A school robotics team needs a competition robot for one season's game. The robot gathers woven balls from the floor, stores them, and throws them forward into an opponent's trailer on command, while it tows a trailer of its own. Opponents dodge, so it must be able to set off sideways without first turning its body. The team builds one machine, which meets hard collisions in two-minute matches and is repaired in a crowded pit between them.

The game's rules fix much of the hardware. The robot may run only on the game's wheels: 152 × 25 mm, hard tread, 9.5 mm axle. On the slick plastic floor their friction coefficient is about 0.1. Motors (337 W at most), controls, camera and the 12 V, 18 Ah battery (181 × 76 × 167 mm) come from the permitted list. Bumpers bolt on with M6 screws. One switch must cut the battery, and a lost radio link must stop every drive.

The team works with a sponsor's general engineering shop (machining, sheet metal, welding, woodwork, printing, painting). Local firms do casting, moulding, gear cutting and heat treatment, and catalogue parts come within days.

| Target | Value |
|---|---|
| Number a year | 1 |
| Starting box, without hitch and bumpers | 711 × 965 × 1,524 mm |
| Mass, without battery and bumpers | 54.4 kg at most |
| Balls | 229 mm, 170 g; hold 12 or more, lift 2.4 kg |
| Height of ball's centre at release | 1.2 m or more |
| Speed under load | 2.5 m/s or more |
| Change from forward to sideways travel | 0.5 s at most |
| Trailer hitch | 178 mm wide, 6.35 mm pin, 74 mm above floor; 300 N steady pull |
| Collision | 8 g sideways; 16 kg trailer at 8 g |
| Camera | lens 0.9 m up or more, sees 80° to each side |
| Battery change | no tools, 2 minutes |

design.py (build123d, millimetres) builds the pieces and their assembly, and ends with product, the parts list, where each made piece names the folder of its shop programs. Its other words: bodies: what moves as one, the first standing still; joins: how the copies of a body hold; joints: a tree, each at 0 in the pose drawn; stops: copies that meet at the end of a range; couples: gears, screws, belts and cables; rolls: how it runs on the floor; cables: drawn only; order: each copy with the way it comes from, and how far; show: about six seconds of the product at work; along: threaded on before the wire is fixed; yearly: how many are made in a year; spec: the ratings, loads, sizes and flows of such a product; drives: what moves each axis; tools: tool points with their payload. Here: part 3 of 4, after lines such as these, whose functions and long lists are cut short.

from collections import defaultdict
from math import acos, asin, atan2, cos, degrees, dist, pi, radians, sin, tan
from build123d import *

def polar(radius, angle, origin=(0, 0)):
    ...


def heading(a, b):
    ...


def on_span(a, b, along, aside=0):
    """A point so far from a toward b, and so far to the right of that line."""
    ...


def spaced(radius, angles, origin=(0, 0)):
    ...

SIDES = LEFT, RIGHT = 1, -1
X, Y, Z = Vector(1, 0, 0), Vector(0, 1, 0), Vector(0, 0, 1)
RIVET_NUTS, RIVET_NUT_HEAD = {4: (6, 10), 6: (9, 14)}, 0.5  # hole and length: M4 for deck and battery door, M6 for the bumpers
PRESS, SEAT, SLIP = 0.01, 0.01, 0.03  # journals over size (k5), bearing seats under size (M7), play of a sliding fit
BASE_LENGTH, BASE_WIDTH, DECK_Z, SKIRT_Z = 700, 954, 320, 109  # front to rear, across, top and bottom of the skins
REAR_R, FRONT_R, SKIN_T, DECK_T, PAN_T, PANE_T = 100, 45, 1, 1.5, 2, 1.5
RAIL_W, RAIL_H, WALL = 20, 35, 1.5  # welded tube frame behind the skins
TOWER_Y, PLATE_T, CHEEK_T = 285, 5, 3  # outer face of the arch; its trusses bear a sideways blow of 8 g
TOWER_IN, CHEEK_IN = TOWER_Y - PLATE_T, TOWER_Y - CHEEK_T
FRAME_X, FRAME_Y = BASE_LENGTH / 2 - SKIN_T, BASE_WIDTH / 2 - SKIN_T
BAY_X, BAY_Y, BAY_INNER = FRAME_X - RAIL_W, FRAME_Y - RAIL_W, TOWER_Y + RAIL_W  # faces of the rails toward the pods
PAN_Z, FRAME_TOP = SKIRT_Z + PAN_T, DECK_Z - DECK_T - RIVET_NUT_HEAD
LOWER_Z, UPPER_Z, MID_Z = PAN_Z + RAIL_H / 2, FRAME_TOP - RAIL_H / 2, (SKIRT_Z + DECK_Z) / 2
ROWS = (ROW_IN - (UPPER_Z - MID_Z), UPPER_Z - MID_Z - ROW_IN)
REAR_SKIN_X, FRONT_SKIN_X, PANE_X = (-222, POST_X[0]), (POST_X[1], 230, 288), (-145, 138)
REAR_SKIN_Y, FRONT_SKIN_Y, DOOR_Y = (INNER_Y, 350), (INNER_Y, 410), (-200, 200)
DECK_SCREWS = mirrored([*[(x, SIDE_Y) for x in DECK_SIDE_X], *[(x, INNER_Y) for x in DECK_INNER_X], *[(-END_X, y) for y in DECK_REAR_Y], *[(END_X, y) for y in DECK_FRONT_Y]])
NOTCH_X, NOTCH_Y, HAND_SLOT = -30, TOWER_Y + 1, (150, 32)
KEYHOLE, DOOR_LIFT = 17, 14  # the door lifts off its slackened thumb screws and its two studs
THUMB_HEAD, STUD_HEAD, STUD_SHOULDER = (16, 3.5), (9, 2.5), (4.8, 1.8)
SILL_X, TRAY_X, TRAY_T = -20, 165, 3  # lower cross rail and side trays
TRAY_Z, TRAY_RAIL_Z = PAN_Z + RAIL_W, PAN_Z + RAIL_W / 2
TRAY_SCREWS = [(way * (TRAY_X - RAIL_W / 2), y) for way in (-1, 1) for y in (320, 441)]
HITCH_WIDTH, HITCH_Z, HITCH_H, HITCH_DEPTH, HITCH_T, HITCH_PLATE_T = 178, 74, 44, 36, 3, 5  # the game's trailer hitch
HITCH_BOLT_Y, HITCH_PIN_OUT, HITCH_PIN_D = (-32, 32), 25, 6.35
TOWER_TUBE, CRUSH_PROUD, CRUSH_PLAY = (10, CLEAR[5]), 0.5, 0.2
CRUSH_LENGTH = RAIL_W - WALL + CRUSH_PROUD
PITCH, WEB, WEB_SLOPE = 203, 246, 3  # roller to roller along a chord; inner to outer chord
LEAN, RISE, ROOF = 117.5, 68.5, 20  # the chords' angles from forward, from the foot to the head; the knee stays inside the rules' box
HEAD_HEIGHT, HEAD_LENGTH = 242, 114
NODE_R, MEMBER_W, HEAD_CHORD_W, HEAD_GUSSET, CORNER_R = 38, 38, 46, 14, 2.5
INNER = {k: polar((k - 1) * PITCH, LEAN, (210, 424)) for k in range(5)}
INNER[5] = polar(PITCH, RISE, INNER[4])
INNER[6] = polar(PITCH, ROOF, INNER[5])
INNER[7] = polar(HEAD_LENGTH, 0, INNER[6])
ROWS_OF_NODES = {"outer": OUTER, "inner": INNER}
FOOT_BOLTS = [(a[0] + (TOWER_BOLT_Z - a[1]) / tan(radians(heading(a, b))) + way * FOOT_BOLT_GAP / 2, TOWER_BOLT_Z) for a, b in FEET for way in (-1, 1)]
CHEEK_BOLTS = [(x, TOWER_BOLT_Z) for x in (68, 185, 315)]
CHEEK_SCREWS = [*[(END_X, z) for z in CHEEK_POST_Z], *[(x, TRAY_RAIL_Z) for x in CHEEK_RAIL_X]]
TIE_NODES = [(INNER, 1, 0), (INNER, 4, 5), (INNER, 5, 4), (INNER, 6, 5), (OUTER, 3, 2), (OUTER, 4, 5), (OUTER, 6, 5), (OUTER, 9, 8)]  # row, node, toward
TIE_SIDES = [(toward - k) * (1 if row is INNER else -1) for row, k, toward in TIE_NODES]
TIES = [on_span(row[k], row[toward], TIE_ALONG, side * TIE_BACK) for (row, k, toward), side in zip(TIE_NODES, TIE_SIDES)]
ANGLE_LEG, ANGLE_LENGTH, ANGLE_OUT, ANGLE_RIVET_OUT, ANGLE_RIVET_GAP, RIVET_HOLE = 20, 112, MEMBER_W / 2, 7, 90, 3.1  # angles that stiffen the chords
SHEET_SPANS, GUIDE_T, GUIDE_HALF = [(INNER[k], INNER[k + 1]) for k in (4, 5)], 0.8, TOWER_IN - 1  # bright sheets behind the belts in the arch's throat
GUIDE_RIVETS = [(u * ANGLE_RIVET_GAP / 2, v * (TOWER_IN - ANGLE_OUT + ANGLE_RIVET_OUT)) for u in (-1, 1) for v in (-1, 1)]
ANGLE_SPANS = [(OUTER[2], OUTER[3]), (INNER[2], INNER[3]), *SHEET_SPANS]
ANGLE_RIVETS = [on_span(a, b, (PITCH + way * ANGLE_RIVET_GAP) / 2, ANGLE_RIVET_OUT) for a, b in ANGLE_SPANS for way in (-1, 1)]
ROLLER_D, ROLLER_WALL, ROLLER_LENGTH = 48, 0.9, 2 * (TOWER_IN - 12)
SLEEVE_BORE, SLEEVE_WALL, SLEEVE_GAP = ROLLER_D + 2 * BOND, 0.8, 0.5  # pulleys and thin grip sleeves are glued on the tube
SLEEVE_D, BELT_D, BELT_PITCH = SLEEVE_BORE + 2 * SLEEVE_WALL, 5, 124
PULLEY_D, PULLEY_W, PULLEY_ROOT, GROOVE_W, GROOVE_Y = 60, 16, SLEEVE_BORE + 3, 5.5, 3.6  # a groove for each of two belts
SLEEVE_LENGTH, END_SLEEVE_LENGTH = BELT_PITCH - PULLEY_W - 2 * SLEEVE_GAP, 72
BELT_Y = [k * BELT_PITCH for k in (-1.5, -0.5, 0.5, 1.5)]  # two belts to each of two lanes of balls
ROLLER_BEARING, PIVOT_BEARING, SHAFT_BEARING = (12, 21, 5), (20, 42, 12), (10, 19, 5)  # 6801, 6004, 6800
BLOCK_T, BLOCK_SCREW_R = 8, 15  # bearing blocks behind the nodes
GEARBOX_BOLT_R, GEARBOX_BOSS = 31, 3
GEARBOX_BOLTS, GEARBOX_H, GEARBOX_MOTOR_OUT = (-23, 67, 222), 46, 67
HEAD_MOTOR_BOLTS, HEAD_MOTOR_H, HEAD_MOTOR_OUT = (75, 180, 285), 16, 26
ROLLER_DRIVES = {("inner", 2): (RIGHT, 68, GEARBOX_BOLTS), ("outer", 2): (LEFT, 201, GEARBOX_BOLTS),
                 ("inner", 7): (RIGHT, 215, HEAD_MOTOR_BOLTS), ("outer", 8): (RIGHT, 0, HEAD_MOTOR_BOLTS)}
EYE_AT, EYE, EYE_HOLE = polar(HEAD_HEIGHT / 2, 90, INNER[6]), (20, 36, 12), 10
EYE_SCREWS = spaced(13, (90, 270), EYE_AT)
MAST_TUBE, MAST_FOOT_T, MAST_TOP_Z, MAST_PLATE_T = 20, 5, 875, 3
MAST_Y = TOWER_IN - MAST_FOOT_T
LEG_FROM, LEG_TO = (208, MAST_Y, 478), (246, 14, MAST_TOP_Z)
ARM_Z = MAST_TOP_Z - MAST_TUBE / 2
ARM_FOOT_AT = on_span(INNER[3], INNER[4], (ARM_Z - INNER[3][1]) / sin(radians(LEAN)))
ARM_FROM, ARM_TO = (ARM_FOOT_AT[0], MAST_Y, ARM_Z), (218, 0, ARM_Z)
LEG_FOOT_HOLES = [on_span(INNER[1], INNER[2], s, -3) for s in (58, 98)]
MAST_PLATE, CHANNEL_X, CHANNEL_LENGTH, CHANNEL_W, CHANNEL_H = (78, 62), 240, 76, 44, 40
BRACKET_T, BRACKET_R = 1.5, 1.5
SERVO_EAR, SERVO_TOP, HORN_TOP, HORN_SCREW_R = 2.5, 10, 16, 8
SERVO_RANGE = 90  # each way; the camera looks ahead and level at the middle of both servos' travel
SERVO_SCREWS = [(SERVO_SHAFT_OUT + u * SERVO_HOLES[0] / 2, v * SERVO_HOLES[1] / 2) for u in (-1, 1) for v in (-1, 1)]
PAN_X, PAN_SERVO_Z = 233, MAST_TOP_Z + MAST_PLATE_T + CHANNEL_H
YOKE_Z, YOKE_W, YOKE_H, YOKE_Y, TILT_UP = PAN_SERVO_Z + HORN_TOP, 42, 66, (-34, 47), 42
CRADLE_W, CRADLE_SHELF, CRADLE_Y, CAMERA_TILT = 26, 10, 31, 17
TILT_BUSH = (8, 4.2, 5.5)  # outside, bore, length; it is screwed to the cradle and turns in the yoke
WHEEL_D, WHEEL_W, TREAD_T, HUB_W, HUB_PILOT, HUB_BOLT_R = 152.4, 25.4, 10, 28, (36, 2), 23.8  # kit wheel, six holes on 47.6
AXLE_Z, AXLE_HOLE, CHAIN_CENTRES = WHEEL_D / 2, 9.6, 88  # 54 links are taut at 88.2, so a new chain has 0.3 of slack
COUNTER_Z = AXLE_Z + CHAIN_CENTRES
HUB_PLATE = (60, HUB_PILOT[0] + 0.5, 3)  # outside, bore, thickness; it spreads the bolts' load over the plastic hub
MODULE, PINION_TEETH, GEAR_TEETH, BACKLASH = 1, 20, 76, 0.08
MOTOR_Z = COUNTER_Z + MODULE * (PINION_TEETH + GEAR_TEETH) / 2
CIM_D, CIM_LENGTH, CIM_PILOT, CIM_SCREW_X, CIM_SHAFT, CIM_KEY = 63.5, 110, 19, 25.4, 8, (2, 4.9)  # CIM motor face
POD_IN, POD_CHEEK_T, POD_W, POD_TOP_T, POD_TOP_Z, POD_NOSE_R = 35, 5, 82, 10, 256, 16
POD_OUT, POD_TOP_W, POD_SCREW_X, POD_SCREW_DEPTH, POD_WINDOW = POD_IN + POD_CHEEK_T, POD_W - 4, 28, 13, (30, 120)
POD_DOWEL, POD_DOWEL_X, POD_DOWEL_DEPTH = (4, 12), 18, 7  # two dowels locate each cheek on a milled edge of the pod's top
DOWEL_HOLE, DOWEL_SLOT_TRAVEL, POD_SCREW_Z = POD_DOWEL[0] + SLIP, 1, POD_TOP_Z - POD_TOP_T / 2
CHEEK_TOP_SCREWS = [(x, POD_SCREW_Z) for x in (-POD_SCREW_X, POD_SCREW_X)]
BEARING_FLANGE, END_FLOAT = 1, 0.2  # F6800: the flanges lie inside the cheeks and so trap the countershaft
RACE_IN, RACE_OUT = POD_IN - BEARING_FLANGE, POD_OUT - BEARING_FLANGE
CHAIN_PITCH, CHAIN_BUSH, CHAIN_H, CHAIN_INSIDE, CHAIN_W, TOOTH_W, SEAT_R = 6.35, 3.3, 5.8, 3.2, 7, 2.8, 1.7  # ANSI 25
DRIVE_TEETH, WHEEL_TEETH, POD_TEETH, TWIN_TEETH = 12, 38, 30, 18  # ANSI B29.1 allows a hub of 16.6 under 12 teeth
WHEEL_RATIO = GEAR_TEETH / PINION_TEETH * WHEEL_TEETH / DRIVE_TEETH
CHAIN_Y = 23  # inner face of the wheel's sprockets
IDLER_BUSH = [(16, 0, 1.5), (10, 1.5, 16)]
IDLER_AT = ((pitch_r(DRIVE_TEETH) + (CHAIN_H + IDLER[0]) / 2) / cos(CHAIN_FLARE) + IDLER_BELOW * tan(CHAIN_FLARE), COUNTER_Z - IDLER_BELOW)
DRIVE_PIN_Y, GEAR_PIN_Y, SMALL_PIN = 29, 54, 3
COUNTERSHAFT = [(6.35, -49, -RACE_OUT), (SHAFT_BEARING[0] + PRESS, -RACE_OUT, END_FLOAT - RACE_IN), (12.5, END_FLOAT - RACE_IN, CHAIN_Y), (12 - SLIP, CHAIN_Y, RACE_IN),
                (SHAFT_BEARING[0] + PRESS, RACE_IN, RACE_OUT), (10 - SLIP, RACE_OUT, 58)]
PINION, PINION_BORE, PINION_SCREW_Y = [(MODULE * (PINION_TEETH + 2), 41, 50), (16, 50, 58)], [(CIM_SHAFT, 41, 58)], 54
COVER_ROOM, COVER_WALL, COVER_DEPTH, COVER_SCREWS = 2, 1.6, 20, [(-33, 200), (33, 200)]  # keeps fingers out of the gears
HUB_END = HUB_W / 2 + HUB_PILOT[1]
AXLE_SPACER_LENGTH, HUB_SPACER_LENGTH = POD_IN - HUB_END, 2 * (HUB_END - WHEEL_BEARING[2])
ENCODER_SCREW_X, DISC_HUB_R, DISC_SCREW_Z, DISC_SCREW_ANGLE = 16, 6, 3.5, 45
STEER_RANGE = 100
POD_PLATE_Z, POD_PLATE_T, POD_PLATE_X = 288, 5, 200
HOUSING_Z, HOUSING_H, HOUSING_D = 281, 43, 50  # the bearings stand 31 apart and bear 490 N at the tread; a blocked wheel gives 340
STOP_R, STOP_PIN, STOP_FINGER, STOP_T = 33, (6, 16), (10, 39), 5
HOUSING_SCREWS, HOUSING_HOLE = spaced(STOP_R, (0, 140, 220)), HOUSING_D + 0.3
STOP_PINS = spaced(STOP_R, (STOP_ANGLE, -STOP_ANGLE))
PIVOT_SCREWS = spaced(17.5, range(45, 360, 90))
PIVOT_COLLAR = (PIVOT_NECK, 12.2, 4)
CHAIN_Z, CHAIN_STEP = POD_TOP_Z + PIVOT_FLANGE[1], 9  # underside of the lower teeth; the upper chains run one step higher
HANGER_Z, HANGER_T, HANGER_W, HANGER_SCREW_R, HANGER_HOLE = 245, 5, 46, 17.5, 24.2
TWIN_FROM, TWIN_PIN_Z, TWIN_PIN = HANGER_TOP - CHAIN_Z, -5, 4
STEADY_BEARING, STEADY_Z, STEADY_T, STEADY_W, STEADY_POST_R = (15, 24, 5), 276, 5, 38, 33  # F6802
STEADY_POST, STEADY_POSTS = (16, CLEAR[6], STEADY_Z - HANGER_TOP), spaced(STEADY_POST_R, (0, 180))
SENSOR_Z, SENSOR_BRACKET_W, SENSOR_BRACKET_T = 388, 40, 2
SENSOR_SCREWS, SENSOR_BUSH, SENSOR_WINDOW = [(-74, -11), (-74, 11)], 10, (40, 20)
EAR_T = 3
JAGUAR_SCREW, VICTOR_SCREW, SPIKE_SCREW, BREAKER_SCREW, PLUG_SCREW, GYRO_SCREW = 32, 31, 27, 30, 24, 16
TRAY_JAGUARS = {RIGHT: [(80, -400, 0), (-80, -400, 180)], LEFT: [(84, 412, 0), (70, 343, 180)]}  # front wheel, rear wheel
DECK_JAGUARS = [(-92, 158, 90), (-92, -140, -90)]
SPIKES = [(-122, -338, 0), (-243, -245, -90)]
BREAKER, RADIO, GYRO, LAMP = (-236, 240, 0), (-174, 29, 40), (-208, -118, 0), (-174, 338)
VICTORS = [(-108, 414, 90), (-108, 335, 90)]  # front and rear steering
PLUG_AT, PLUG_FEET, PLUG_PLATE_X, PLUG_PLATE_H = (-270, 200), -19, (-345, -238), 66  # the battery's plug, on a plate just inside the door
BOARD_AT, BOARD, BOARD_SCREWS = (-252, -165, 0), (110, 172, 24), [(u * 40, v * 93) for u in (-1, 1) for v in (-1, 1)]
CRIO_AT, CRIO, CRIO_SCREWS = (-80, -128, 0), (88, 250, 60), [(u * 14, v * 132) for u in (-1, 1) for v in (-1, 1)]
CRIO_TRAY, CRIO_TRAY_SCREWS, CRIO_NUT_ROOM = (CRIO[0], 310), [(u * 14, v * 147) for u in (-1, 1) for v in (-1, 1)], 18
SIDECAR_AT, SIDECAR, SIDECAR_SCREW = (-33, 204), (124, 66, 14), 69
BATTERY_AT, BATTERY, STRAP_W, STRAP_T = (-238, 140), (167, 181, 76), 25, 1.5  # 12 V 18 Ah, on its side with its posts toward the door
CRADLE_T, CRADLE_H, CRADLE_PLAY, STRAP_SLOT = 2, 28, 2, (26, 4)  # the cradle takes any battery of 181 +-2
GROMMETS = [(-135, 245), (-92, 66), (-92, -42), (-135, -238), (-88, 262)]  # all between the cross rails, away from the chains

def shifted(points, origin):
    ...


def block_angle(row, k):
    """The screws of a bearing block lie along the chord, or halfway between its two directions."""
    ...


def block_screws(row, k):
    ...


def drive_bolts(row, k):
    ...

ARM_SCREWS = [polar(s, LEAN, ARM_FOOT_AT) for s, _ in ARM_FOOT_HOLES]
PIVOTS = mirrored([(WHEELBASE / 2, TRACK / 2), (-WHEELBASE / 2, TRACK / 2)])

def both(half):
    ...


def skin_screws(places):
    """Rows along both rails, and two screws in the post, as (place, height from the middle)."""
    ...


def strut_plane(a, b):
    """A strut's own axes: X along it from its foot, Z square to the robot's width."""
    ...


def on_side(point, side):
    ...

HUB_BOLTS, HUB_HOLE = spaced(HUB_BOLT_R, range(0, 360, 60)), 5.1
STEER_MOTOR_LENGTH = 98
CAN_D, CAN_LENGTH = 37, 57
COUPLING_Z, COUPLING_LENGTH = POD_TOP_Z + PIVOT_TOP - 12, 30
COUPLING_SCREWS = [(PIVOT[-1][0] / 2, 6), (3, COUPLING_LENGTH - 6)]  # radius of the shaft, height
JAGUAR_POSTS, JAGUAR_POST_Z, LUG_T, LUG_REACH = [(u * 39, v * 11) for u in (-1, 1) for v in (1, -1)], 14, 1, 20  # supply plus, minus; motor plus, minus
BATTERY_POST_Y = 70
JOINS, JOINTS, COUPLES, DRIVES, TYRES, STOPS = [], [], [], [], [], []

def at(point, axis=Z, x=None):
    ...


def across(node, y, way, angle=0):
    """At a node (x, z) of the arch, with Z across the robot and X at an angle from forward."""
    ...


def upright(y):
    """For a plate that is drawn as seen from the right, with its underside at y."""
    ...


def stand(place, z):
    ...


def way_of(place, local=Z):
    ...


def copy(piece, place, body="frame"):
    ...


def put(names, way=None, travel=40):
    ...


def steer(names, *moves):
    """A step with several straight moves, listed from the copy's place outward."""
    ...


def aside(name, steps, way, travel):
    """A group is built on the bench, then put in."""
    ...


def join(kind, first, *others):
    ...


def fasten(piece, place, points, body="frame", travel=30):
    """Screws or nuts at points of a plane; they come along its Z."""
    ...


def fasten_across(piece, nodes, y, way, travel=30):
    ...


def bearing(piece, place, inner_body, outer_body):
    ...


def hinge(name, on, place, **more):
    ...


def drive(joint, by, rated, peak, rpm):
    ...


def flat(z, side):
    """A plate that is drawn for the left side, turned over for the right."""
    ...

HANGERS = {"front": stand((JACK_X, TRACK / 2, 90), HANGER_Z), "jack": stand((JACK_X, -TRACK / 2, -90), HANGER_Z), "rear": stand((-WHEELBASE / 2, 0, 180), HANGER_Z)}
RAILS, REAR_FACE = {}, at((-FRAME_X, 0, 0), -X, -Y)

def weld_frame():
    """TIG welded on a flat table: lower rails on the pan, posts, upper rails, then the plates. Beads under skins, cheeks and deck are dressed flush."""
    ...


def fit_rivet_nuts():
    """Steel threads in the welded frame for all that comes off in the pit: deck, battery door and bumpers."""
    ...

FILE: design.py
POD_NAMES = ["front left", "rear left", "front right", "rear right"]
POD_BODIES = ["front steering", "rear steering", "front right pod", "rear right pod"]
POD_PLACES = [stand((x, y, 180 * (y > 0)), 0) for x, y in PIVOTS]  # the gears face inboard
POD_SPROCKETS, TWINS = [], {}

def build_pod(name, pod, base, upper_chain):
    wheel, counter, rotor = (f"{name} {part}" for part in ("wheel", "countershaft", "motor"))
    out = way_of(base, Y)

    def shaft(z, y=0, way=1):
        return base * at((0, y, z), way * Y, -Z)

    def face(y, way):
        return base * at((0, y, 0), way * Y, -way * X)

    hinge(pod, "frame", base, range=[-STEER_RANGE, STEER_RANGE])
    for body, z in ((wheel, AXLE_Z), (counter, COUNTER_Z), (rotor, MOTOR_Z)):
        hinge(body, pod, at((base * Pos(0, 0, z)).position, Y))

    cheek = copy("Motor cheek", face(POD_IN, 1), pod)
    rings = bearing("Flanged bearing", shaft(COUNTER_Z, RACE_IN), counter, pod)
    motor = copy("Drive motor", face(POD_IN, 1) * Pos(0, MOTOR_Z), pod)
    meshed = shaft(MOTOR_Z) * Rot(0, 0, 180 / PINION_TEETH)
    motor_shaft, pinion = copy("Drive motor shaft", meshed * Pos(0, 0, POD_IN), rotor), copy("Pinion", meshed, rotor)
    countershaft, gear = copy("Countershaft", shaft(COUNTER_Z), counter), copy("Gear", shaft(COUNTER_Z), counter)
    sprocket = copy("Drive sprocket", shaft(COUNTER_Z, CHAIN_Y), counter)
    pins = [copy(f"Spring pin 3x{length}", base * Pos(0, y, COUNTER_Z - length / 2), counter) for y, length in ((DRIVE_PIN_Y, 16), (GEAR_PIN_Y, 20))]
    top = copy("Pod top", base * Pos(0, 0, POD_TOP_Z - POD_TOP_T), pod)
    dowels = [[copy("Dowel 4x12", face(way * (POD_IN - POD_DOWEL_DEPTH), way) * Pos(x, POD_SCREW_Z), pod) for x in both(POD_DOWEL_X)] for way in (1, -1)]
    join("press", top, *dowels[0], *dowels[1])
    bush_y = POD_IN - IDLER_BUSH[-1][2]
    idler = [copy(piece, face(y, 1) * Pos(IDLER_AT), pod) for piece, y in (("Chain idler", bush_y + IDLER_BUSH[0][2] + 0.1), ("Idler bush", bush_y))]
    other_cheek = copy("Encoder cheek", face(-POD_IN, -1), pod)
    other_rings = bearing("Flanged bearing", shaft(COUNTER_Z, -RACE_IN, -1), counter, pod)
    disc_place = shaft(COUNTER_Z, -POD_OUT, -1) * Rot(0, 0, DISC_SCREW_ANGLE)
    disc, encoder = copy("Encoder disc", disc_place, counter), copy("Encoder", face(-POD_OUT, -1) * Pos(0, COUNTER_Z), pod)
    join("press", countershaft, rings[0], other_rings[0])
    for part, seat in ((rings[1], cheek), (other_rings[1], other_cheek), (pins[0], sprocket), (pins[1], gear)):
        join("press", part, seat)
    steps = [put(cheek), put(rings, -out, 10),
             *aside(f"{name} countershaft", [put(countershaft), put(sprocket, out), put(pins[0], Z)], -out, 40),
             put([motor, motor_shaft], -out, 50), put(pinion, out),
             fasten("Set screw M4x4", meshed * at((PRESS - CIM_SHAFT / 2 - 4, 0, PINION_SCREW_Y), -X), [(0, 0)], rotor),
             fasten("Motor screw", face(POD_OUT, 1), [(x, MOTOR_Z) for x in both(CIM_SCREW_X)], pod),
             put(idler[0], -out), put(idler[1], -out), fasten("Button screw M5x30", face(bush_y, -1), [(-IDLER_AT[0], IDLER_AT[1])], pod, 40),
             fasten("Washer M5", face(POD_OUT, 1), [IDLER_AT], pod), fasten("Lock nut M5", face(POD_OUT + 1, 1), [IDLER_AT], pod),
             *aside(f"{name} top", [put(top), put(dowels[0], out, 15), put(dowels[1], -out, 15)], -out, 40), fasten("Cap screw M4x16", face(POD_OUT, 1), CHEEK_TOP_SCREWS, pod),
             # The second bearing is pressed on by its inner ring while the countershaft's bare end stands on the anvil; gear and cover follow
             *aside(f"{name} cheek", [put(other_cheek), put(other_rings, out, 10)], -out, 60), fasten("Cap screw M4x16", face(-POD_OUT, -1), CHEEK_TOP_SCREWS, pod),
             put(gear, out), put(pins[1], -Z, 55),
             put(copy("Gear cover", face(POD_OUT, 1), pod), out), fasten("Button screw M3x8", face(POD_OUT + EAR_T, 1), COVER_SCREWS, pod),
             put([encoder, disc], -out),
             fasten("Set screw M3x3", disc_place * at((COUNTERSHAFT[0][0] / 2 + 3, 0, DISC_SCREW_Z), X), [(0, 0)], counter),
             fasten("Button screw M3x8", face(-POD_OUT - EAR_T, -1), [(x, COUNTER_Z) for x in both(ENCODER_SCREW_X)], pod)]

    hub, tread = copy("Wheel", shaft(AXLE_Z), wheel), copy("Tread", shaft(AXLE_Z), wheel)
    races = [bearing("Wheel bearing", shaft(AXLE_Z, way * HUB_END, -way), pod, wheel) for way in (1, -1)]
    between = copy("Hub spacer", shaft(AXLE_Z, -HUB_SPACER_LENGTH / 2), pod)
    wheel_sprocket = copy("Wheel sprocket", shaft(AXLE_Z, CHAIN_Y), wheel)
    spacers = [copy("Axle spacer", shaft(AXLE_Z, way * HUB_END, way), pod) for way in (1, -1)]
    join("press", hub, races[0][1], races[1][1])
    steps += aside(wheel, [put([hub, tread]), put(races[0], out), put(between, -out), put(races[1], -out), put(wheel_sprocket, out),
                           put(copy("Hub plate", shaft(AXLE_Z, -HUB_W / 2, -1), wheel), -out),
                           fasten("Button screw M5x50", shaft(AXLE_Z, -HUB_W / 2 - HUB_PLATE[2], -1), HUB_BOLTS, wheel, 60),
                           fasten("Lock nut M5", shaft(AXLE_Z, CHAIN_Y + TOOTH_W), HUB_BOLTS, wheel), put(spacers[0], out), put(spacers[1], -out)], -Z, 100)
    links = copy("Wheel chain", shaft(COUNTER_Z, CHAIN_Y + TOOTH_W / 2), pod)
    steps += [put(copy("Axle bolt", shaft(AXLE_Z, -POD_OUT, -1), pod), -out, 100), put(copy("Axle nut", shaft(AXLE_Z, POD_OUT), pod), out),
              put(links) | {"in_place": "threaded"}]
    COUPLES.extend([{"follows": counter, "drive": wheel, "between": [sprocket, wheel_sprocket], "belt": links},
                    {"follows": rotor, "drive": counter, "ratio": -GEAR_TEETH / PINION_TEETH, "between": [pinion, gear]}])
    drive(wheel, [motor, motor_shaft], round(0.45 * WHEEL_RATIO * 0.9, 1), round(2.4 * WHEEL_RATIO * 0.9), 5310 / WHEEL_RATIO)
    TYRES.append([wheel, tread])

    axis = Pos(base.position)
    stack = CHAIN_Z + TOOTH_W + CHAIN_STEP
    pivot = copy("Pivot", axis * Pos(0, 0, POD_TOP_Z), pod)
    POD_SPROCKETS.append(copy("Pod sprocket", axis * Rot(0, 0, 90 * (base.position.X < 0)) * (at((0, 0, stack), -Z) if upper_chain else Pos(0, 0, CHAIN_Z)), pod))
    steps += [put(pivot, Z), put(POD_SPROCKETS[-1], Z, 100)]
    housing = copy("Pivot housing", axis * Pos(0, 0, HOUSING_Z))
    low, high = (bearing("Pivot bearing", axis * Pos(0, 0, HOUSING_Z + z), pod, "frame") for z in (0, HOUSING_H - PIVOT_BEARING[2]))
    join("press", housing, low[1], high[1])
    head = [put(housing), put(low, -Z), put(copy("Pivot spacer", axis * Pos(0, 0, HOUSING_Z + PIVOT_BEARING[2]), pod), Z), put(high, Z)]
    if base.position.Y > 0:  # the left pod of each pair carries the stop
        arm = copy("Stop arm", axis * Pos(0, 0, stack), pod)
        stops = [copy("Spring pin 6x16", axis * Pos(x, y, POD_PLATE_Z - STOP_PIN[1])) for x, y in STOP_PINS]
        join("press", housing, *stops)
        STOPS.extend({"joint": pod, "at": way * STEER_RANGE, "between": [arm, stop]} for way, stop in zip((1, -1), stops))
        head.append(put(stops, -Z))
        steps += [put(arm, Z, 100), fasten("Button screw M5x30", axis * Pos(0, 0, stack + STOP_T), PIVOT_SCREWS, pod)]
    else:
        steps.append(fasten("Button screw M5x25", axis * Pos(0, 0, stack), PIVOT_SCREWS, pod))
    return [*aside(f"{name} housing", head, -Z, 220), fasten("Cap screw M5x12", axis * Pos(0, 0, POD_PLATE_Z + POD_PLATE_T), HOUSING_SCREWS),
            *aside(f"{name} pod", steps, -Z, 280), put(copy("Pivot collar", axis * Pos(0, 0, HOUSING_Z + HOUSING_H), pod), Z),
            put(copy("Lock nut M12", axis * Pos(0, 0, HOUSING_Z + HOUSING_H + PIVOT_COLLAR[2]), pod), Z)]


def fit_steering():
    """Each gearmotor has a twin sprocket. The front one reaches the right pod behind the conveyor, by way of a jackshaft."""
    steps = []
    for name, place in HANGERS.items():
        body = "jackshaft" if name == "jack" else f"{name} steering motor"
        hinge(body, "frame", place)
        axis = Pos(place.position) * Rot(0, 0, 90 * (name == "rear"))
        if name == "jack":
            housing, shaft = copy("Jackshaft housing", place), copy("Jackshaft", axis, body)
            rings = bearing("Shaft bearing", axis, body, "frame")
            join("press", housing, rings[1])
            join("press", shaft, rings[0])
            steps += [{"group": "jackshaft", "steps": [put(housing), put(rings, Z), put(shaft, -Z, 60)]}, steer("@jackshaft", (0, 0, -30), (0, -150, 0))]
        else:
            unit = [copy("Steering motor", place), copy("Steering motor shaft", axis, body)]
            drive(f"{name} steering", unit, round(4 * 0.95 * POD_TEETH / TWIN_TEETH, 1), round(17 * 0.95 * POD_TEETH / TWIN_TEETH), 81 * TWIN_TEETH / POD_TEETH)
            steps.append(put(unit, -Z, 200) if name == "front" else steer(unit, (0, 0, -30), (0, -48, 0), (0, 0, 33), (-150, 0, 0)))
        TWINS[name] = copy("Twin sprocket", axis * Pos(0, 0, CHAIN_Z - HANGER_Z), body)
        pin = copy("Spring pin 4x20", axis * at((-10, 0, CHAIN_Z + TWIN_PIN_Z - HANGER_Z), X), body)
        join("press", pin, TWINS[name])
        steps += [fasten("Button screw M4x12", place * Pos(0, 0, HANGER_T), spaced(HANGER_SCREW_R, (0, 180)), travel=90), put(TWINS[name], Z, 90),
                  put(pin, way_of(axis, X), 25)]
        steady = place * Pos(0, 0, STEADY_Z - HANGER_Z)
        plate, rings = copy("Steady plate", steady), bearing("Steady bearing", steady * Pos(0, 0, -BEARING_FLANGE), body, "frame")
        join("press", plate, rings[1])
        join("press", TWINS[name], rings[0])
        steps += [fasten("Steady post", steady * Pos(0, 0, -STEADY_POST[2] / 2), STEADY_POSTS), *aside(f"{name} steady", [put(plate), put(rings, -Z, 10)], Z, 60),
                  fasten("Button screw M6x45", steady * Pos(0, 0, STEADY_T), STEADY_POSTS, travel=90),  # tightened while the shaft is turned, so that the plate finds its place
                  fasten("Lock nut M6", place * at((0, 0, 0), -Z), STEADY_POSTS, travel=15)]
    return steps


def fit_chains():
    steps = []
    front_left, rear_left, front_right, rear_right = POD_SPROCKETS
    for piece, hanger, turn, level, follows, leads, between in [
            ("Front chain", "front", 0, 0, "front steering motor", "front steering", [TWINS["front"], front_left]),
            ("Cross chain", "front", -90, 1, "jackshaft", "front steering motor", [TWINS["jack"], TWINS["front"]]),
            ("Front chain", "jack", 0, 0, "front right pod", "jackshaft", [front_right, TWINS["jack"]]),
            ("Rear chain", "rear", 90, 0, "rear steering motor", "rear steering", [TWINS["rear"], rear_left]),
            ("Rear chain", "rear", -90, 1, "rear right pod", "rear steering motor", [rear_right, TWINS["rear"]])]:
        links = copy(piece, stand((*list(HANGERS[hanger].position)[:2], turn), CHAIN_Z + TOOTH_W / 2 + level * CHAIN_STEP))
        COUPLES.append({"follows": follows, "drive": leads, "between": between, "belt": links})
        steps.append(put(links) | {"in_place": "threaded"})  # laid round the sprockets, closed, and set by its two turnbuckles with the wheels in a template
    return steps


TAPPER, SHORT_TAPPER = "Tapping screw 4.2x13", "Tapping screw 4.2x9.5"


def mount(piece, place, screws, travel=30, bolted=False):
    """On sheet metal a unit is held by tapping screws; on a plastic tray it is bolted."""
    steps = [put(copy(piece, place), way_of(place), travel), fasten("Button screw M4x16" if bolted else SHORT_TAPPER, place * Pos(0, 0, EAR_T), screws, travel=220)]
    return steps + [fasten("Lock nut M4", place * at((0, 0, -TRAY_T), -Z), screws)] if bolted else steps


def pair(half):
    return spaced(half, (90, 270))


def mount_jaguar(place, bolted=False):
    lugs = [copy("Ring terminal", place * stand((x, y, 180 * (x < 0)), JAGUAR_POST_Z)) for x, y in JAGUAR_POSTS]
    return [*mount("Jaguar", place, pair(JAGUAR_SCREW), bolted=bolted), put(lugs, Z, 10), fasten("Button screw M4x6", place * Pos(0, 0, JAGUAR_POST_Z + LUG_T), JAGUAR_POSTS, travel=10)]


def fit_trays():
    steps, top = [], TRAY_Z + TRAY_T
    for side, piece in ((LEFT, "Left tray"), (RIGHT, "Right tray")):
        bench = [put(copy(piece, Pos(0, 0, TRAY_Z)))] + [step for place in TRAY_JAGUARS[side] for step in mount_jaguar(stand(place, top), bolted=True)]
        if side == LEFT:
            bench += [step for place in VICTORS for step in mount("Victor", stand(place, top), pair(VICTOR_SCREW), bolted=True)]
        steps += [{"group": piece.lower(), "steps": bench}, steer("@" + piece.lower(), (0, 0, 26), (0, -side * 200, 0), (600, 0, 0)),
                  fasten(TAPPER, Pos(0, 0, top), [(x, side * y) for x, y in TRAY_SCREWS], travel=200)]
    return steps


CRIO_PLACE, PLUG_PLACE = stand(CRIO_AT, PAN_Z + TRAY_T), at((PLUG_AT[0], CHEEK_IN, PLUG_AT[1]), -Y, -X)
BATTERY_PLACE = stand((*BATTERY_AT, 180), PAN_Z + CRADLE_T)


def fit_rear_bay():
    bench = [put(copy("Controller tray", stand(CRIO_AT, PAN_Z))), *mount("Controller", CRIO_PLACE, CRIO_SCREWS, bolted=True)]
    return [{"group": "controller", "steps": bench}, steer("@controller", (0, 0, 46), (-400, 0, 0)), fasten(SHORT_TAPPER, CRIO_PLACE, CRIO_TRAY_SCREWS, travel=220),
            *mount("Distribution board", stand(BOARD_AT, PAN_Z), BOARD_SCREWS, 40), *mount("Battery plug", PLUG_PLACE, shifted(pair(PLUG_SCREW), (PLUG_FEET, 0)))]


# Rollers that belts link, and the one that a motor turns; the exit rollers have their own motors, and no belts to the runs.
BELT_RUNS = [("outer", range(-1, 8), 2, "outer run"), ("inner", range(7), 2, "inner run"), ("outer", (8, 9), 8, "upper exit rollers"), ("inner", (7,), 7, "lower exit roller")]
ROLLERS = {(row, k): name if k == driven else f"{row} roller {k + 1 - min(ROWS_OF_NODES[row])}" for row, run, driven, name in BELT_RUNS for k in run}
ROLLER_TUBES, PULLEYS = {}, {}
SIDECAR_PLACE = across(SIDECAR_AT, -TOWER_Y, RIGHT, 90)


def build_roller(row, k):
    nodes, body = ROWS_OF_NODES[row], ROLLERS[row, k]
    node, angle = nodes[k], block_angle(nodes, k)
    hinge(body, "frame", across(node, 0, LEFT))
    ROLLER_TUBES[row, k] = core = copy("Roller tube", across(node, 0, LEFT), body)
    middle = copy("Sleeve", across(node, 0, LEFT), body)
    join("glue", core, middle)  # contact cement over its whole length
    steps = [put(core), put(middle, Y, 340)]
    for side in SIDES:
        sleeve = copy("Sleeve", across(node, side * BELT_PITCH, side), body)
        end = copy("End sleeve", across(node, side * (BELT_Y[-1] + SLEEVE_GAP + (PULLEY_W + END_SLEEVE_LENGTH) / 2), side), body)
        pulleys = {(row, k, side * y): copy("Belt pulley", across(node, side * y, side), body) for y in BELT_Y[2:]}
        PULLEYS.update(pulleys)
        inboard, outboard = pulleys.values()
        driven = ROLLER_DRIVES.get((row, k), [0])[0] == side
        plug = copy("Drive plug" if driven else "Roller plug", across(node, side * ROLLER_LENGTH / 2, side), body)
        rings = bearing("Roller bearing", across(node, side * (TOWER_IN - BLOCK_T), side), body, "frame")
        seat = copy("Bearing block" if k > 0 else "Intake block", across(node, side * (TOWER_IN if k > 0 else CHEEK_IN), -side, angle))
        join("glue", core, sleeve, end)
        join("glue", core, inboard, outboard, plug)  # epoxy
        join("press", rings[0], plug)
        join("press", rings[1], seat)
        steps += [put(piece, side * Y, travel) for piece, travel in ((inboard, 220), (sleeve, 220), (outboard, 100), (end, 90), (plug, 15), (rings, 10), (seat, 10))]
    x, z = polar(1, angle + (90 if row == "outer" and k > 0 else -90)) if (row, k) != ("inner", 0) else (1, 0)
    return aside(body, steps, Vector(x, 0, z), 60)


def build_arch():
    steps = []
    for side, piece in ((LEFT, "Left truss"), (RIGHT, "Right truss")):
        plane = upright(TOWER_Y if side == LEFT else -TOWER_IN)
        cheek = [put(copy("Intake cheek", upright(TOWER_Y if side == LEFT else -CHEEK_IN))), *(mount("Sidecar", SIDECAR_PLACE, pair(SIDECAR_SCREW)) if side == RIGHT else [])]
        steps += [{"group": f"{piece.split()[0].lower()} cheek", "steps": cheek}, steer(f"@{piece.split()[0].lower()} cheek", (0, -side * 22, 0), (500, 0, 0)), put(copy(piece, plane), -side * Y),
                  fasten_across("Tower crush tube", FOOT_BOLTS + CHEEK_BOLTS, side * (TOWER_Y + WALL + CRUSH_LENGTH / 2), side, 22),
                  fasten_across("Button screw M5x35", FOOT_BOLTS, side * TOWER_IN, -side, 40), fasten_across("Button screw M5x35", CHEEK_BOLTS, side * CHEEK_IN, -side, 40),
                  fasten_across("Washer M5", FOOT_BOLTS + CHEEK_BOLTS, side * (BAY_INNER + CRUSH_PROUD), side, 15),
                  fasten_across("Lock nut M5", FOOT_BOLTS + CHEEK_BOLTS, side * (BAY_INNER + CRUSH_PROUD + 1), side, 15),
                  fasten_across(SHORT_TAPPER, CHEEK_SCREWS, side * CHEEK_IN, -side)]
        angles = [across(on_span(a, b, PITCH / 2, ANGLE_OUT), side * TOWER_IN, -side, heading(a, b) + 180 * (side == RIGHT)) for a, b in ANGLE_SPANS]
        steps += [put([copy("Chord angle", place) for place in angles], -side * Y), fasten_across("Rivet", ANGLE_RIVETS, side * TOWER_Y, side)]
    for a, b in SHEET_SPANS:
        (x, z), (u, w), (nx, nz) = on_span(a, b, PITCH / 2, ANGLE_OUT), polar(1, heading(a, b)), polar(1, heading(a, b) - 90)
        sheet = at((x, 0, z), (nx, 0, nz), Vector(u, 0, w))
        steps += [put(copy("Guide sheet", sheet), way_of(sheet), 20), fasten("Sheet rivet", sheet * Pos(0, 0, GUIDE_T), GUIDE_RIVETS, travel=10)]
    for row, nodes in ROWS_OF_NODES.items():
        for k in sorted(nodes):
            steps += build_roller(row, k)
            steps += [fasten_across("Button screw M4x12", block_screws(nodes, k), side * TOWER_Y, side, 12) for side in SIDES]
    return steps


def fit_belts():
    """The belts are welded into loops in place, 9 % short, round the tie rods; neighbouring spans take turns in each pulley's two grooves."""
    backs = [polar(side, heading(row[k], row[toward]) - 90) for (row, k, toward), side in zip(TIE_NODES, TIE_SIDES)]
    steps = [put(copy("Tie rod", across(node, 0, LEFT)), Vector(x, 0, z)) for node, (x, z) in zip(TIES, backs)]
    steps += [fasten_across("Button screw M6x20", TIES, side * TOWER_Y, side) for side in SIDES]
    for row, run, driven, _ in BELT_RUNS:
        nodes = ROWS_OF_NODES[row]
        for k in run[:-1]:
            shift = GROOVE_Y * (-1) ** k
            loops = [copy("Head belt" if k == 8 else "Belt", across(nodes[k], y + shift, LEFT, heading(nodes[k], nodes[k + 1]))) for y in BELT_Y]
            leads, follows = ((row, k), (row, k + 1))[::1 if k >= driven else -1]
            COUPLES.extend({"follows": ROLLERS[follows], "drive": ROLLERS[leads], "between": [PULLEYS[(*follows, y)], PULLEYS[(*leads, y)]], "belt": loop} for y, loop in zip(BELT_Y, loops))
            steps.append(put(loops) | {"in_place": "threaded"})
    return steps


def drive_place(row, k):
    side, angle, _ = ROLLER_DRIVES[row, k]
    return across(ROWS_OF_NODES[row][k], side * TOWER_Y, side, angle)


EYE_PLACE = across(EYE_AT, TOWER_Y, LEFT)


def fit_roller_drives():
    steps = []
    for (row, k), (side, _, bolts) in ROLLER_DRIVES.items():
        place, body, shaft = drive_place(row, k), ROLLERS[row, k], across(ROWS_OF_NODES[row][k], side * TOWER_Y, side)
        if bolts == GEARBOX_BOLTS:
            unit = [copy("Conveyor gearbox", place), copy("Conveyor gearbox shaft", shaft, body), copy("Gearbox cap", place),
                    copy("Conveyor motor", place * at((GEARBOX_MOTOR_OUT, 0, GEARBOX_BOSS), -Z))]
            drive(body, unit[:2], 2, 8, 700)
            screw, height = "Cap screw M4x60", GEARBOX_H
        else:
            unit = [copy("Head motor", place), copy("Head motor shaft", shaft, body)]
            drive(body, unit, 0.35, 1.3, 1860)
            screw, height = "Cap screw M4x30", HEAD_MOTOR_H
        steps += [put(unit, side * Y, 70), fasten_across(screw, drive_bolts(row, k), side * (TOWER_Y + height), side, 60)]
        for x, z in drive_bolts(row, k):
            outward = 3 * (Vector(x, 0, z) - Vector(place.position.X, 0, place.position.Z))
            steps.append(steer(copy("Lock nut M4", across((x, z), side * TOWER_IN, -side)), (0, -side * 10, 0), outward))
    return steps + [put(copy("Ball sensor", EYE_PLACE), Y), fasten_across("Button screw M3x16", EYE_SCREWS, TOWER_Y + EYE[2], LEFT)]


PAN_PLACE, TILT_PLACE = Pos(PAN_X, 0, PAN_SERVO_Z), at((PAN_X, YOKE_Y[1], YOKE_Z + TILT_UP), -Y, -Z)
CAMERA_PLACE = Pos(PAN_X, 0, YOKE_Z + TILT_UP) * Rot(0, -CAMERA_TILT, 0) * Pos(0, 0, CRADLE_SHELF)


def build_mast():
    top = copy("Mast plate", Pos(CHANNEL_X, 0, MAST_TOP_Z))
    channel = copy("Servo channel", at((CHANNEL_X, 0, PAN_SERVO_Z), X, -Y))
    join("weld", top, channel)
    steps, arms = [put(top), put(channel, Z)], []
    for side, piece in ((LEFT, "Left mast leg"), (RIGHT, "Right mast leg")):
        plane = upright(TOWER_IN if side == LEFT else -MAST_Y)
        leg = copy(piece, Location(strut_plane(on_side(LEG_FROM, side), on_side(LEG_TO, side))))
        arms.append(copy("Mast arm", flat(ARM_Z, side) * Pos(0, 0, -ARM_Z) * Location(strut_plane(ARM_FROM, ARM_TO))))
        leg_foot, arm_foot = copy("Leg foot", plane), copy("Arm foot", plane * Pos(ARM_FOOT_AT) * Rot(0, 0, LEAN))
        join("weld", leg, top, leg_foot)
        join("weld", arms[-1], top, arm_foot)
        steps += [put([leg, arms[-1]], -Z), put([leg_foot, arm_foot], side * Y)]
    join("weld", *arms)
    steps = aside("mast", steps, X, 150) + [fasten_across("Button screw M5x10", LEG_FOOT_HOLES + ARM_SCREWS, side * TOWER_Y, side) for side in SIDES]

    hinge("camera pan", "frame", PAN_PLACE, range=[-SERVO_RANGE, SERVO_RANGE])
    hinge("camera tilt", "camera pan", TILT_PLACE, range=[end - CAMERA_TILT for end in both(SERVO_RANGE)])
    pan = [copy("Servo", PAN_PLACE), copy("Servo horn", PAN_PLACE, "camera pan")]
    tilt = [copy("Servo", TILT_PLACE, "camera pan"), copy("Servo horn", TILT_PLACE * Rot(0, 0, CAMERA_TILT), "camera tilt")]
    drive("camera pan", pan, 0.15, 0.3, 52)
    drive("camera tilt", tilt, 0.15, 0.3, 52)
    cradle = copy("Camera cradle", CAMERA_PLACE * at((0, 0, 0), -X, Y), "camera tilt")
    clinch = copy("Clinch nut M4", at((PAN_X, BRACKET_T - CRADLE_Y, YOKE_Z + TILT_UP), Y), "camera tilt")
    join("press", cradle, clinch)
    camera = [put(cradle), put(clinch, Y, 5), put(copy("Camera", CAMERA_PLACE, "camera tilt"), way_of(CAMERA_PLACE)),
              fasten("Camera screw", CAMERA_PLACE * at((0, 0, -BRACKET_T), -Z), [(0, 0)], "camera tilt", 10)]
    return steps + [put(pan, Z), fasten("Tapping screw 2.9x6.5", PAN_PLACE * Pos(0, 0, SERVO_EAR), SERVO_SCREWS),
                    put(copy("Yoke", at((PAN_X, 0, YOKE_Z), X, Y), "camera pan"), Z),
                    fasten("Button screw M3x6", Pos(PAN_X, 0, YOKE_Z + BRACKET_T), pair(HORN_SCREW_R), "camera pan", 10),
                    put(tilt, -Y, 30), fasten("Tapping screw 2.9x6.5", TILT_PLACE * Pos(0, 0, SERVO_EAR), SERVO_SCREWS, "camera pan", 10),
                    *aside("camera", camera, Z, 60),
                    fasten("Button screw M3x6", TILT_PLACE * Rot(0, 0, CAMERA_TILT) * Pos(0, 0, HORN_TOP + BRACKET_T), pair(HORN_SCREW_R), "camera tilt", 8),
                    fasten("Tilt bush", at((PAN_X, -CRADLE_Y - TILT_BUSH[2] / 2, YOKE_Z + TILT_UP), -Y), [(0, 0)], "camera tilt"),
                    fasten("Button screw M4x10", at((PAN_X, -CRADLE_Y - TILT_BUSH[2], YOKE_Z + TILT_UP), -Y), [(0, 0)], "camera tilt")]


def fit_deck():
    top = Pos(0, 0, DECK_Z)
    deck = copy("Deck", Pos(0, 0, DECK_Z - DECK_T))
    grommets = [copy("Grommet", top * Pos(x, y)) for x, y in GROMMETS]
    join("snap", deck, *grommets)
    lamp, radio = top * Pos(*LAMP), copy("Radio", stand(RADIO, DECK_Z))
    join("glue", deck, radio)  # self-adhesive hook-and-loop tape
    bench = [put(deck), put(grommets, Z, 10), put([copy("Lamp base", lamp), copy("Lamp lens", lamp)], Z),
             put(copy("Lamp nut", lamp * at((0, 0, -DECK_T), -Z)), -Z), put(radio, Z),
             *mount("Main breaker", stand(BREAKER, DECK_Z), pair(BREAKER_SCREW)), *mount("Gyro", stand(GYRO, DECK_Z), pair(GYRO_SCREW))]
    bench += [step for place in DECK_JAGUARS for step in mount_jaguar(stand(place, DECK_Z))]
    bench += [step for place in SPIKES for step in mount("Spike relay", stand(place, DECK_Z), pair(SPIKE_SCREW))]
    steps = [{"group": "deck", "steps": bench}, steer("@deck", (0, 0, 38.5), (-750, 0, 0))]
    steps += [fasten("Button screw M4x10", top, [(x, y) for x, y in DECK_SCREWS if (abs(y) < TOWER_Y) == under_arch]) for under_arch in (False, True)]
    for (x, y), pod in zip(PIVOTS, POD_BODIES[:2]):
        axis = Pos(x, y)
        coupling, shaft = copy("Coupling", axis * Pos(0, 0, COUPLING_Z), pod), copy("Angle sensor shaft", axis * Pos(0, 0, SENSOR_Z), pod)
        grubs = [copy("Set screw M4x5", axis * at((r + 5, 0, COUPLING_Z + z), X), pod) for r, z in COUPLING_SCREWS]
        sensor = [put(copy("Sensor bracket", axis * upright(0))), put([copy("Angle sensor", axis * Pos(0, 0, SENSOR_Z)), shaft], Z),
                  put(copy("Sensor nut", axis * at((0, 0, SENSOR_Z - SENSOR_BRACKET_T), -Z)), -Z)]
        steps += [put(coupling, Z), *aside(f"{pod} sensor", sensor, Z, 30), fasten(SHORT_TAPPER, axis * Pos(0, 0, DECK_Z + SENSOR_BRACKET_T), SENSOR_SCREWS, travel=120), put(grubs, X)]
    return steps

def fit_skins():
    battery, strap = (copy(piece, BATTERY_PLACE) for piece in ("Battery", "Battery strap"))
    join("tie", strap, battery)  # the strap is drawn tight and closes by hook and loop
    hitch = copy("Hitch", at((-FRAME_X - HITCH_PLATE_T, 0, HITCH_Z), Y, -Z))
    pin = copy("Hitch pin", Pos(-FRAME_X - HITCH_PLATE_T - HITCH_PIN_OUT, 0, HITCH_Z + HITCH_H / 2))
    join("snap", pin, hitch)
    door = REAR_FACE * Pos(0, MID_Z, RIVET_NUT_HEAD)
    studs, thumb_screws = ([(y, z) for y in DOOR_Y] for z in ROWS)
    steps = [put(hitch, -X),
             fasten("Button screw M6x16", REAR_FACE * Pos(0, 0, HITCH_PLATE_T + HITCH_T), [(y, HITCH_Z) for y in HITCH_BOLT_Y]),
             fasten("Lock nut M6", at((-FRAME_X, 0, 0), X), [(y, HITCH_Z) for y in HITCH_BOLT_Y]), put(pin, Z, 60),
             fasten("Door stud", door * Pos(0, 0, STUD_SHOULDER[1]), studs), steer(battery, (0, 0, 36), (-220, 0, 0)), put(strap) | {"in_place": "tied"},
             steer(copy("Battery door", door), (0, 0, DOOR_LIFT), (-40, 0, 0)), fasten("Thumb screw", door * Pos(0, 0, PANE_T), thumb_screws)]
    for side in SIDES:
        for piece, way, side_x, end_y in (("Rear skin", -1, REAR_SKIN_X, REAR_SKIN_Y), ("Front skin", 1, FRONT_SKIN_X, FRONT_SKIN_Y)):
            steps += [put(copy(piece, flat(MID_Z, side)), way * X + side * Y),
                      fasten_across(SHORT_TAPPER, shifted(skin_screws(side_x), (0, MID_Z)), side * BASE_WIDTH / 2, side),
                      fasten(SHORT_TAPPER, at((way * BASE_LENGTH / 2, 0, MID_Z), way * X, side * Y), skin_screws(end_y))]
        steps += [put(copy("Window frame", Pos(0, 0, MID_Z) * upright(FRAME_Y + SKIN_T if side == LEFT else -FRAME_Y)), side * Y),
                  fasten_across(SHORT_TAPPER, shifted(skin_screws(PANE_X), (0, MID_Z)), side * BASE_WIDTH / 2, side)]
    return steps


BALL_AT = ((INNER[6][0] + INNER[7][0]) / 2, -BELT_PITCH, INNER[6][1] + HEAD_HEIGHT / 2)


def load_ball():
    strips = [copy(piece, Pos(BALL_AT)) for piece in ("Ball outer strips", "Ball inner strips")]
    return [put(strips, X, 200)]


ORDER = [*weld_frame(), *fit_rivet_nuts(), *fit_trays(), *fit_rear_bay(), *fit_steering(), *build_arch()]
for name, pod, base in zip(POD_NAMES, POD_BODIES, POD_PLACES):
    ORDER += build_pod(name, pod, base, upper_chain=name == "rear right")
ORDER += [*fit_chains(), *fit_deck(), *fit_belts(), *fit_roller_drives(), *build_mast(), *fit_skins(), *load_ball()]


# ---------------------------------------------------------------- cables
# Supply: battery 12 V 18 Ah -> plug SB50 -> main breaker 120 A (the switch, and the only hard stop) -> distribution board; 6 AWG.
# 12 V, 40 A each, 10 AWG: four Jaguars in the side bays -> CIM motors; two Jaguars on the deck -> conveyor motors.
# 12 V, 20 A each, 14 AWG: two Victors -> steering gearmotors; two Spike relays -> head motors; the sidecar; the controller's analogue breakout.
# From the board's converters: 24 V 1.5 A -> controller; 12 V 2 A -> radio; 5 V 3 A -> camera.
# The breakout, on the controller's first module, feeds (5 V 0.25 A) and reads both angle sensors and the gyro.
# The controller has Ethernet to radio and camera. Its sidecar sends the pulses for all speed controllers, relays and servos (6 V),
# feeds (5 V 3 A) and reads the four encoders and the ball sensor, and lights the lamp.
# The operator's stop button, or a lost radio link, ends all pulses and so cuts every drive. There are no brakes.
# Battery, motors, speed controllers, relays and the breakout have a red and a black lead; every other unit's cores lie in one sheath.
# Cables are tied to rails and chords, outside the ball channel and the battery's way out; only the loops to the pods, and from the mast's arm to the camera, hang free.
# Ties and small plugs are left off

CABLES = []
RED, DARK, WHITE = "red rubber", "black rubber", "white rubber"
MAIN_D, POWER_D, BRANCH_D, DATA_D, SIGNAL_D = 7, 4.5, 3, 4.5, 2.2
# A pod's leads are tied under the upper side rail and at the motor's end, and hang free between: 240 long, of which full lock takes 190.
# In the pod's axes, with x toward the bay: the leg that falls from the rail, and the leg that rises to the motor.
LOOP_FALL, LOOP_RISE = [(0, -95, 278), (0, -97, 242), (26, -96, 212), (26, -95, 183)], [(-32, -93, 183), (-32, -93, 212)]


def path(body, corners):
    """Points and directions along straight lengths whose corners are rounded as widely as they allow."""
    corners = [Vector(c) for c in corners]
    legs = [b - a for a, b in zip(corners, corners[1:])]
    room = [leg.length / (2.1 - (k == 0) - (k == len(legs) - 1) * (k > 0)) for k, leg in enumerate(legs)]
    points = [(corners[0], legs[0])]
    for k, corner in enumerate(corners[1:-1]):
        reach = min(room[k], room[k + 1], 45)
        points += [(corner - legs[k].normalized() * reach, legs[k]), (corner + legs[k + 1].normalized() * reach, legs[k + 1])]
    return [[body, [round(v, 1) for v in p], [round(v, 3) for v in way.normalized()]] for p, way in points + [(corners[-1], legs[-1])]]


def cable(d, finish, corners, **moving):
    """A cable on the frame; where it goes on to a moving body, it hangs free between the two."""
    CABLES.append({"d": d, "finish": finish, "through": path("frame", corners) + [p for body, more in moving.items() for p in path(body, more)]})


def port(place, point, way=Z, reach=16):
    """A terminal, and the point to which its lead runs straight."""
    start = (place * Pos(point)).position
    return [start, start + way_of(place, way) * reach]


def both_leads(d, starts, way, ends, apart=Z, body=None, free=()):
    for pole, finish, start, end in zip((1, -1), (RED, DARK), starts, ends):
        middle, loose = ([Vector(p) + Vector(apart) * pole * (d / 2 + 0.2) for p in points] for points in (way, free))
        if body:
            cable(d, finish, start + middle, **{body: [*loose, *end[::-1]]})
        else:
            cable(d, finish, start + middle + end[::-1])


def board_branch(row, k, rise):
    """Terminals on the front (1) or rear (-1) edge of the distribution board."""
    return [port(stand(BOARD_AT, PAN_Z), (row * (BOARD[0] / 2 - 5), 20 * k - 70 + y, BOARD[2]), reach=rise) for y in both(4)]


def jaguar_side(place, end, reach=16):
    """The lugs at the supply (-1) or motor (1) end."""
    return [port(place, (x + end * LUG_REACH, y, JAGUAR_POST_Z + 3.5), end * X, reach) for x, y in JAGUAR_POSTS if x * end > 0]


def victor_side(place, end):
    return [port(place, (end * 29, y, 16), reach=45) for y in both(6)]


def spike_side(place, end):
    return [port(place, (end * 29, y, 9), end * X) for y in both(6)]


def can_tags(place):
    return [port(place, (x, 0, CAN_LENGTH + 6)) for x in both(12)]


def sidecar_pin(k, reach=14):
    return port(SIDECAR_PLACE, (22 if k >= 0 else -22, 46 - 7 * (k % 14), SIDECAR[2] + 3), reach=reach)


def module(k, x, rise):
    return port(CRIO_PLACE, (x, 23 * k - 114.5, CRIO[2] + 10), reach=rise)


def up_the_arch(y, off, last):
    """Along the deck outside a truss, then up the front edge of its inner chord, so far off that edge."""
    edge, lobe, lane = MEMBER_W / 2 + off, (NODE_R + off) / cos(radians(20)), y + (16 + off) * (1 if y > 0 else -1)
    way = []
    for k in range(1, last + 1):
        front = block_angle(INNER, k) - 90
        way += [on_span(INNER[k], INNER[k - 1], 48, -edge), *spaced(lobe, (front - 20, front + 20), INNER[k]), on_span(INNER[k], INNER[k + 1], 48, edge)]
    return [(x, lane, DECK_Z + 3) for x in (NOTCH_X, 300 + off)] + [(x, y, z) for x, z in way]


def through(grommet, dx, dy, low=262, high=340):
    x, y = GROMMETS[grommet]
    return [(x + dx, y + dy, low), (x + dx, y + dy, high)]


def wire_supply():
    breaker, board = stand(BREAKER, DECK_Z), stand(BOARD_AT, PAN_Z)
    plus, minus = (port(BATTERY_PLACE, (BATTERY[0] / 2 - 6, y, 64), reach=31) for y in both(BATTERY_POST_Y))
    (plus_in, minus_in), (plus_out, minus_out) = ([port(PLUG_PLACE, (end * 38, y, 8), end * X, 33) for y in both(8)] for end in (1, -1))
    cable(MAIN_D, RED, plus + plus_in[::-1])
    cable(MAIN_D, DARK, minus + [(-339, 215, 194)] + minus_in[::-1])
    cable(MAIN_D, RED, plus_out + [*through(0, 3, 5, 212, 340), port(breaker, (22, 10, 20))[0]])
    cable(MAIN_D, RED, [port(breaker, (22, -2, 20))[0], *through(0, 3, -5, 188, 340)[::-1], (-134, 10, 188), (-225, -50, 200), *port(board, (18, 76, BOARD[2]), reach=55)[::-1]])
    cable(MAIN_D, DARK, minus_out + [(-141, 266, 178), (-143, 20, 178), (-215, -35, 186), *port(board, (-18, 76, BOARD[2]), reach=50)[::-1]])
    cable(DATA_D, DARK, board_branch(1, 7, 22)[0] + [(-160, -60, 150), *port(CRIO_PLACE, (-CRIO[0] / 2, 100, 35), -X)[::-1]])
    cable(DATA_D, RED, board_branch(-1, 0, 65)[0] + [(-150, -262, 225), (-128, -325, 215), *sidecar_pin(-14, 22)[::-1]])
    both_leads(BRANCH_D, board_branch(-1, 3, 90), [(-130, -200, 224)], [module(0, x, 25) for x in (20, 28)], -Y)


def wire_wheels():
    bays = {(side, way): stand(place, TRAY_Z + TRAY_T) for side in SIDES for way, place in zip((1, -1), TRAY_JAGUARS[side])}
    both_leads(POWER_D, board_branch(1, 0, 45), [(-142, -268, 182), (-135, -335, 186), (-45, -345, 188), (6, -385, 196)], jaguar_side(bays[RIGHT, 1], -1))
    both_leads(POWER_D, board_branch(1, 1, 60), [(-132, -262, 196), (-125, -342, 198), (-60, -352, 200), (-5, -395, 200)], jaguar_side(bays[RIGHT, -1], -1))
    both_leads(POWER_D, board_branch(1, 5, 75), [(-122, -90, 212), (-122, 318, 212), (-20, 325, 210), (8, 400, 200)], jaguar_side(bays[LEFT, 1], -1))
    both_leads(POWER_D, board_branch(1, 4, 88), [(-122, -105, 224), (-122, 312, 224), (60, 312, 215), (146, 341, 200)], jaguar_side(bays[LEFT, -1], -1))
    for k, ((x, y), pod, base) in enumerate(zip(PIVOTS, POD_BODIES, POD_PLACES)):
        side, way = (1 if v > 0 else -1 for v in (y, x))
        fall, rise = ([Vector(x - way * u, y - side * v, z) for u, v, z in leg] for leg in (LOOP_FALL, LOOP_RISE))
        rail = [Vector(way * u, side * v, z) for u, v, z in ((150, 440, 215), (153, 446, 272), (192, 448, 276), (212, 465, 278))]
        detour = [(-8, 358, 190), (-8, 436, 200)] if (side, way) == (LEFT, -1) else []
        motor = [port(base, (0, POD_IN - CIM_LENGTH, MOTOR_Z + z), -Y, 18) for z in both(2.5)]
        both_leads(POWER_D, jaguar_side(bays[side, way], 1), detour + rail + fall, motor, Y, pod, rise)
        encoder = port(base, (0, -POD_OUT - 6.5, COUNTER_Z - 15), -Z, 10) + [Vector(x, y + side * v, z) for v, z in ((64, 139), (78, 178), (78, 206))]
        link = [(-110, -330, 232), (-146, -270, 236), (-146, 315, 236 - 2 * k)] if side == LEFT else []
        beside = [p - side * 7 * Y for p in rail + fall + rise]
        cable(SIGNAL_D, DARK, sidecar_pin(k) + link + [(way * 120, side * 335, 232)] + beside[:-2], **{pod: beside[-2:] + encoder[::-1]})
        link = [(-110, -325, 240), (-142, -270, 240), (-142, 310, 240 - k), (40, 335, 232)] if side == LEFT else []
        cable(SIGNAL_D, WHITE, sidecar_pin(4 + k) + link + port(bays[side, way], (-24, 19, 28), reach=40)[::-1])


def wire_steering():
    front, rear = (stand(place, TRAY_Z + TRAY_T) for place in VICTORS)
    both_leads(BRANCH_D, board_branch(-1, 6, 60), [(-146, -75, 198), (-146, 280, 200), (-135, 365, 205)], victor_side(front, -1))
    both_leads(BRANCH_D, board_branch(-1, 5, 68), [(-141, -85, 204), (-141, 300, 185)], victor_side(rear, -1))
    cans = {name: [port(Pos(HANGERS[name].position), (x, y, 14 - STEER_MOTOR_LENGTH), (x, y, 0), 0.9) for x, y in spaced(19.5, both(12) if name == "rear" else (78, 102))] for name in ("front", "rear")}
    both_leads(BRANCH_D, victor_side(front, 1), [(-60, 440, 185)], cans["front"])
    both_leads(BRANCH_D, victor_side(rear, 1), [(-120, 325, 200), (-120, 215, 196), (-120, 20, 172)], cans["rear"])
    for k, place in enumerate((front, rear)):
        cable(SIGNAL_D, WHITE, sidecar_pin(8 + k) + [(-105, -322, 244), (-143 + 3 * k, -270, 244), (-143 + 3 * k, 290, 244), *port(place, (-25, 18, 16), reach=75)[::-1]])
    for k, (x, y) in enumerate(PIVOTS[:2]):
        way = [(-40, 322, 323), (150, 330, 323), (190, 335, 380)] if k == 0 else [(-120, 305, 323), (-200, 305, 323), (-208, 335, 380)]
        cable(SIGNAL_D, DARK, module(0, 8 * k - 20, 50) + [(-104 - 3 * k, 20, 250), *through(4, -4 - 4 * k, 4, 250, 345), *way, *port(Pos(x, y, SENSOR_Z), (0, -19, 20), -Y)[::-1]])


def wire_deck():
    far, near = (stand(place, DECK_Z) for place in DECK_JAGUARS)
    both_leads(POWER_D, board_branch(1, 6, 62), [(-110, -40, 205), *through(1, 0, 7, 225, 337)], [lead[:1] for lead in jaguar_side(far, -1)], -X)
    both_leads(POWER_D, board_branch(1, 3, 70), [*through(2, 0, -7, 215, 337)], [lead[:1] for lead in jaguar_side(near, -1)], X)
    for k, (place, grommet, way) in enumerate(((far, 1, 1), (near, 2, -1))):
        cable(SIGNAL_D, WHITE, sidecar_pin(10 + k) + [(-88, -322, 232), (-90 + 4 * k, -290, 254), (-90 + 4 * k, -200, 254), *through(grommet, 9, way * -2, 256, 365), *port(place, (-24, -19, 28))[::-1]])
    first, second = (stand(place, DECK_Z) for place in SPIKES)
    both_leads(BRANCH_D, board_branch(1, 2, 50), [*through(3, 5, -3, 230, 360), (-180, -300, 332)], spike_side(first, -1), X)
    both_leads(BRANCH_D, board_branch(-1, 2, 55), [*through(3, -4, -2, 215, 356), (-205, -185, 335)], spike_side(second, -1), X)
    for k, place in enumerate((first, second)):
        cable(SIGNAL_D, WHITE, sidecar_pin(12 + k) + [(-120, -312, 230), *through(3, 3 - 6 * k, 1, 236, 362), *port(place, (-23, 14, 14), reach=22)[::-1]])
    cable(SIGNAL_D, DARK, module(0, -28, 45) + [*through(3, 0, 6, 235, 358), *port(stand(GYRO, DECK_Z), (-11, 0, 16))[::-1]])
    cable(BRANCH_D, DARK, sidecar_pin(-12) + [(-118, -320, 228), (-147, -265, 232), (-147, 300, 250), *port(Pos(*LAMP, DECK_Z), (0, 0, -24), -Z, 35)[::-1]])
    radio = stand(RADIO, DECK_Z)
    cable(DATA_D, DARK, port(CRIO_PLACE, (-20, 105, CRIO[2]), reach=50) + [*through(2, -3, 7, 250, 338), *port(radio, (-5, -53, 12), -Y, 22)[::-1]])
    cable(BRANCH_D, DARK, board_branch(-1, 4, 70)[0] + [*through(3, 6, 4, 225, 362), (-235, -160, 323), (-280, -90, 323), (-295, -20, 323), *port(radio, (-49, 20, 10), -X, 30)[::-1]])
    cable(2 * BRANCH_D, "grey rubber", module(3, 0, 62) + [(-85, -250, 256), (-92, -345, 256), *port(SIDECAR_PLACE, (0, 40, SIDECAR[2]), reach=45)[::-1]])


TO_THE_LEFT = [(-100, -316, 248), (-100, -200, 250)]
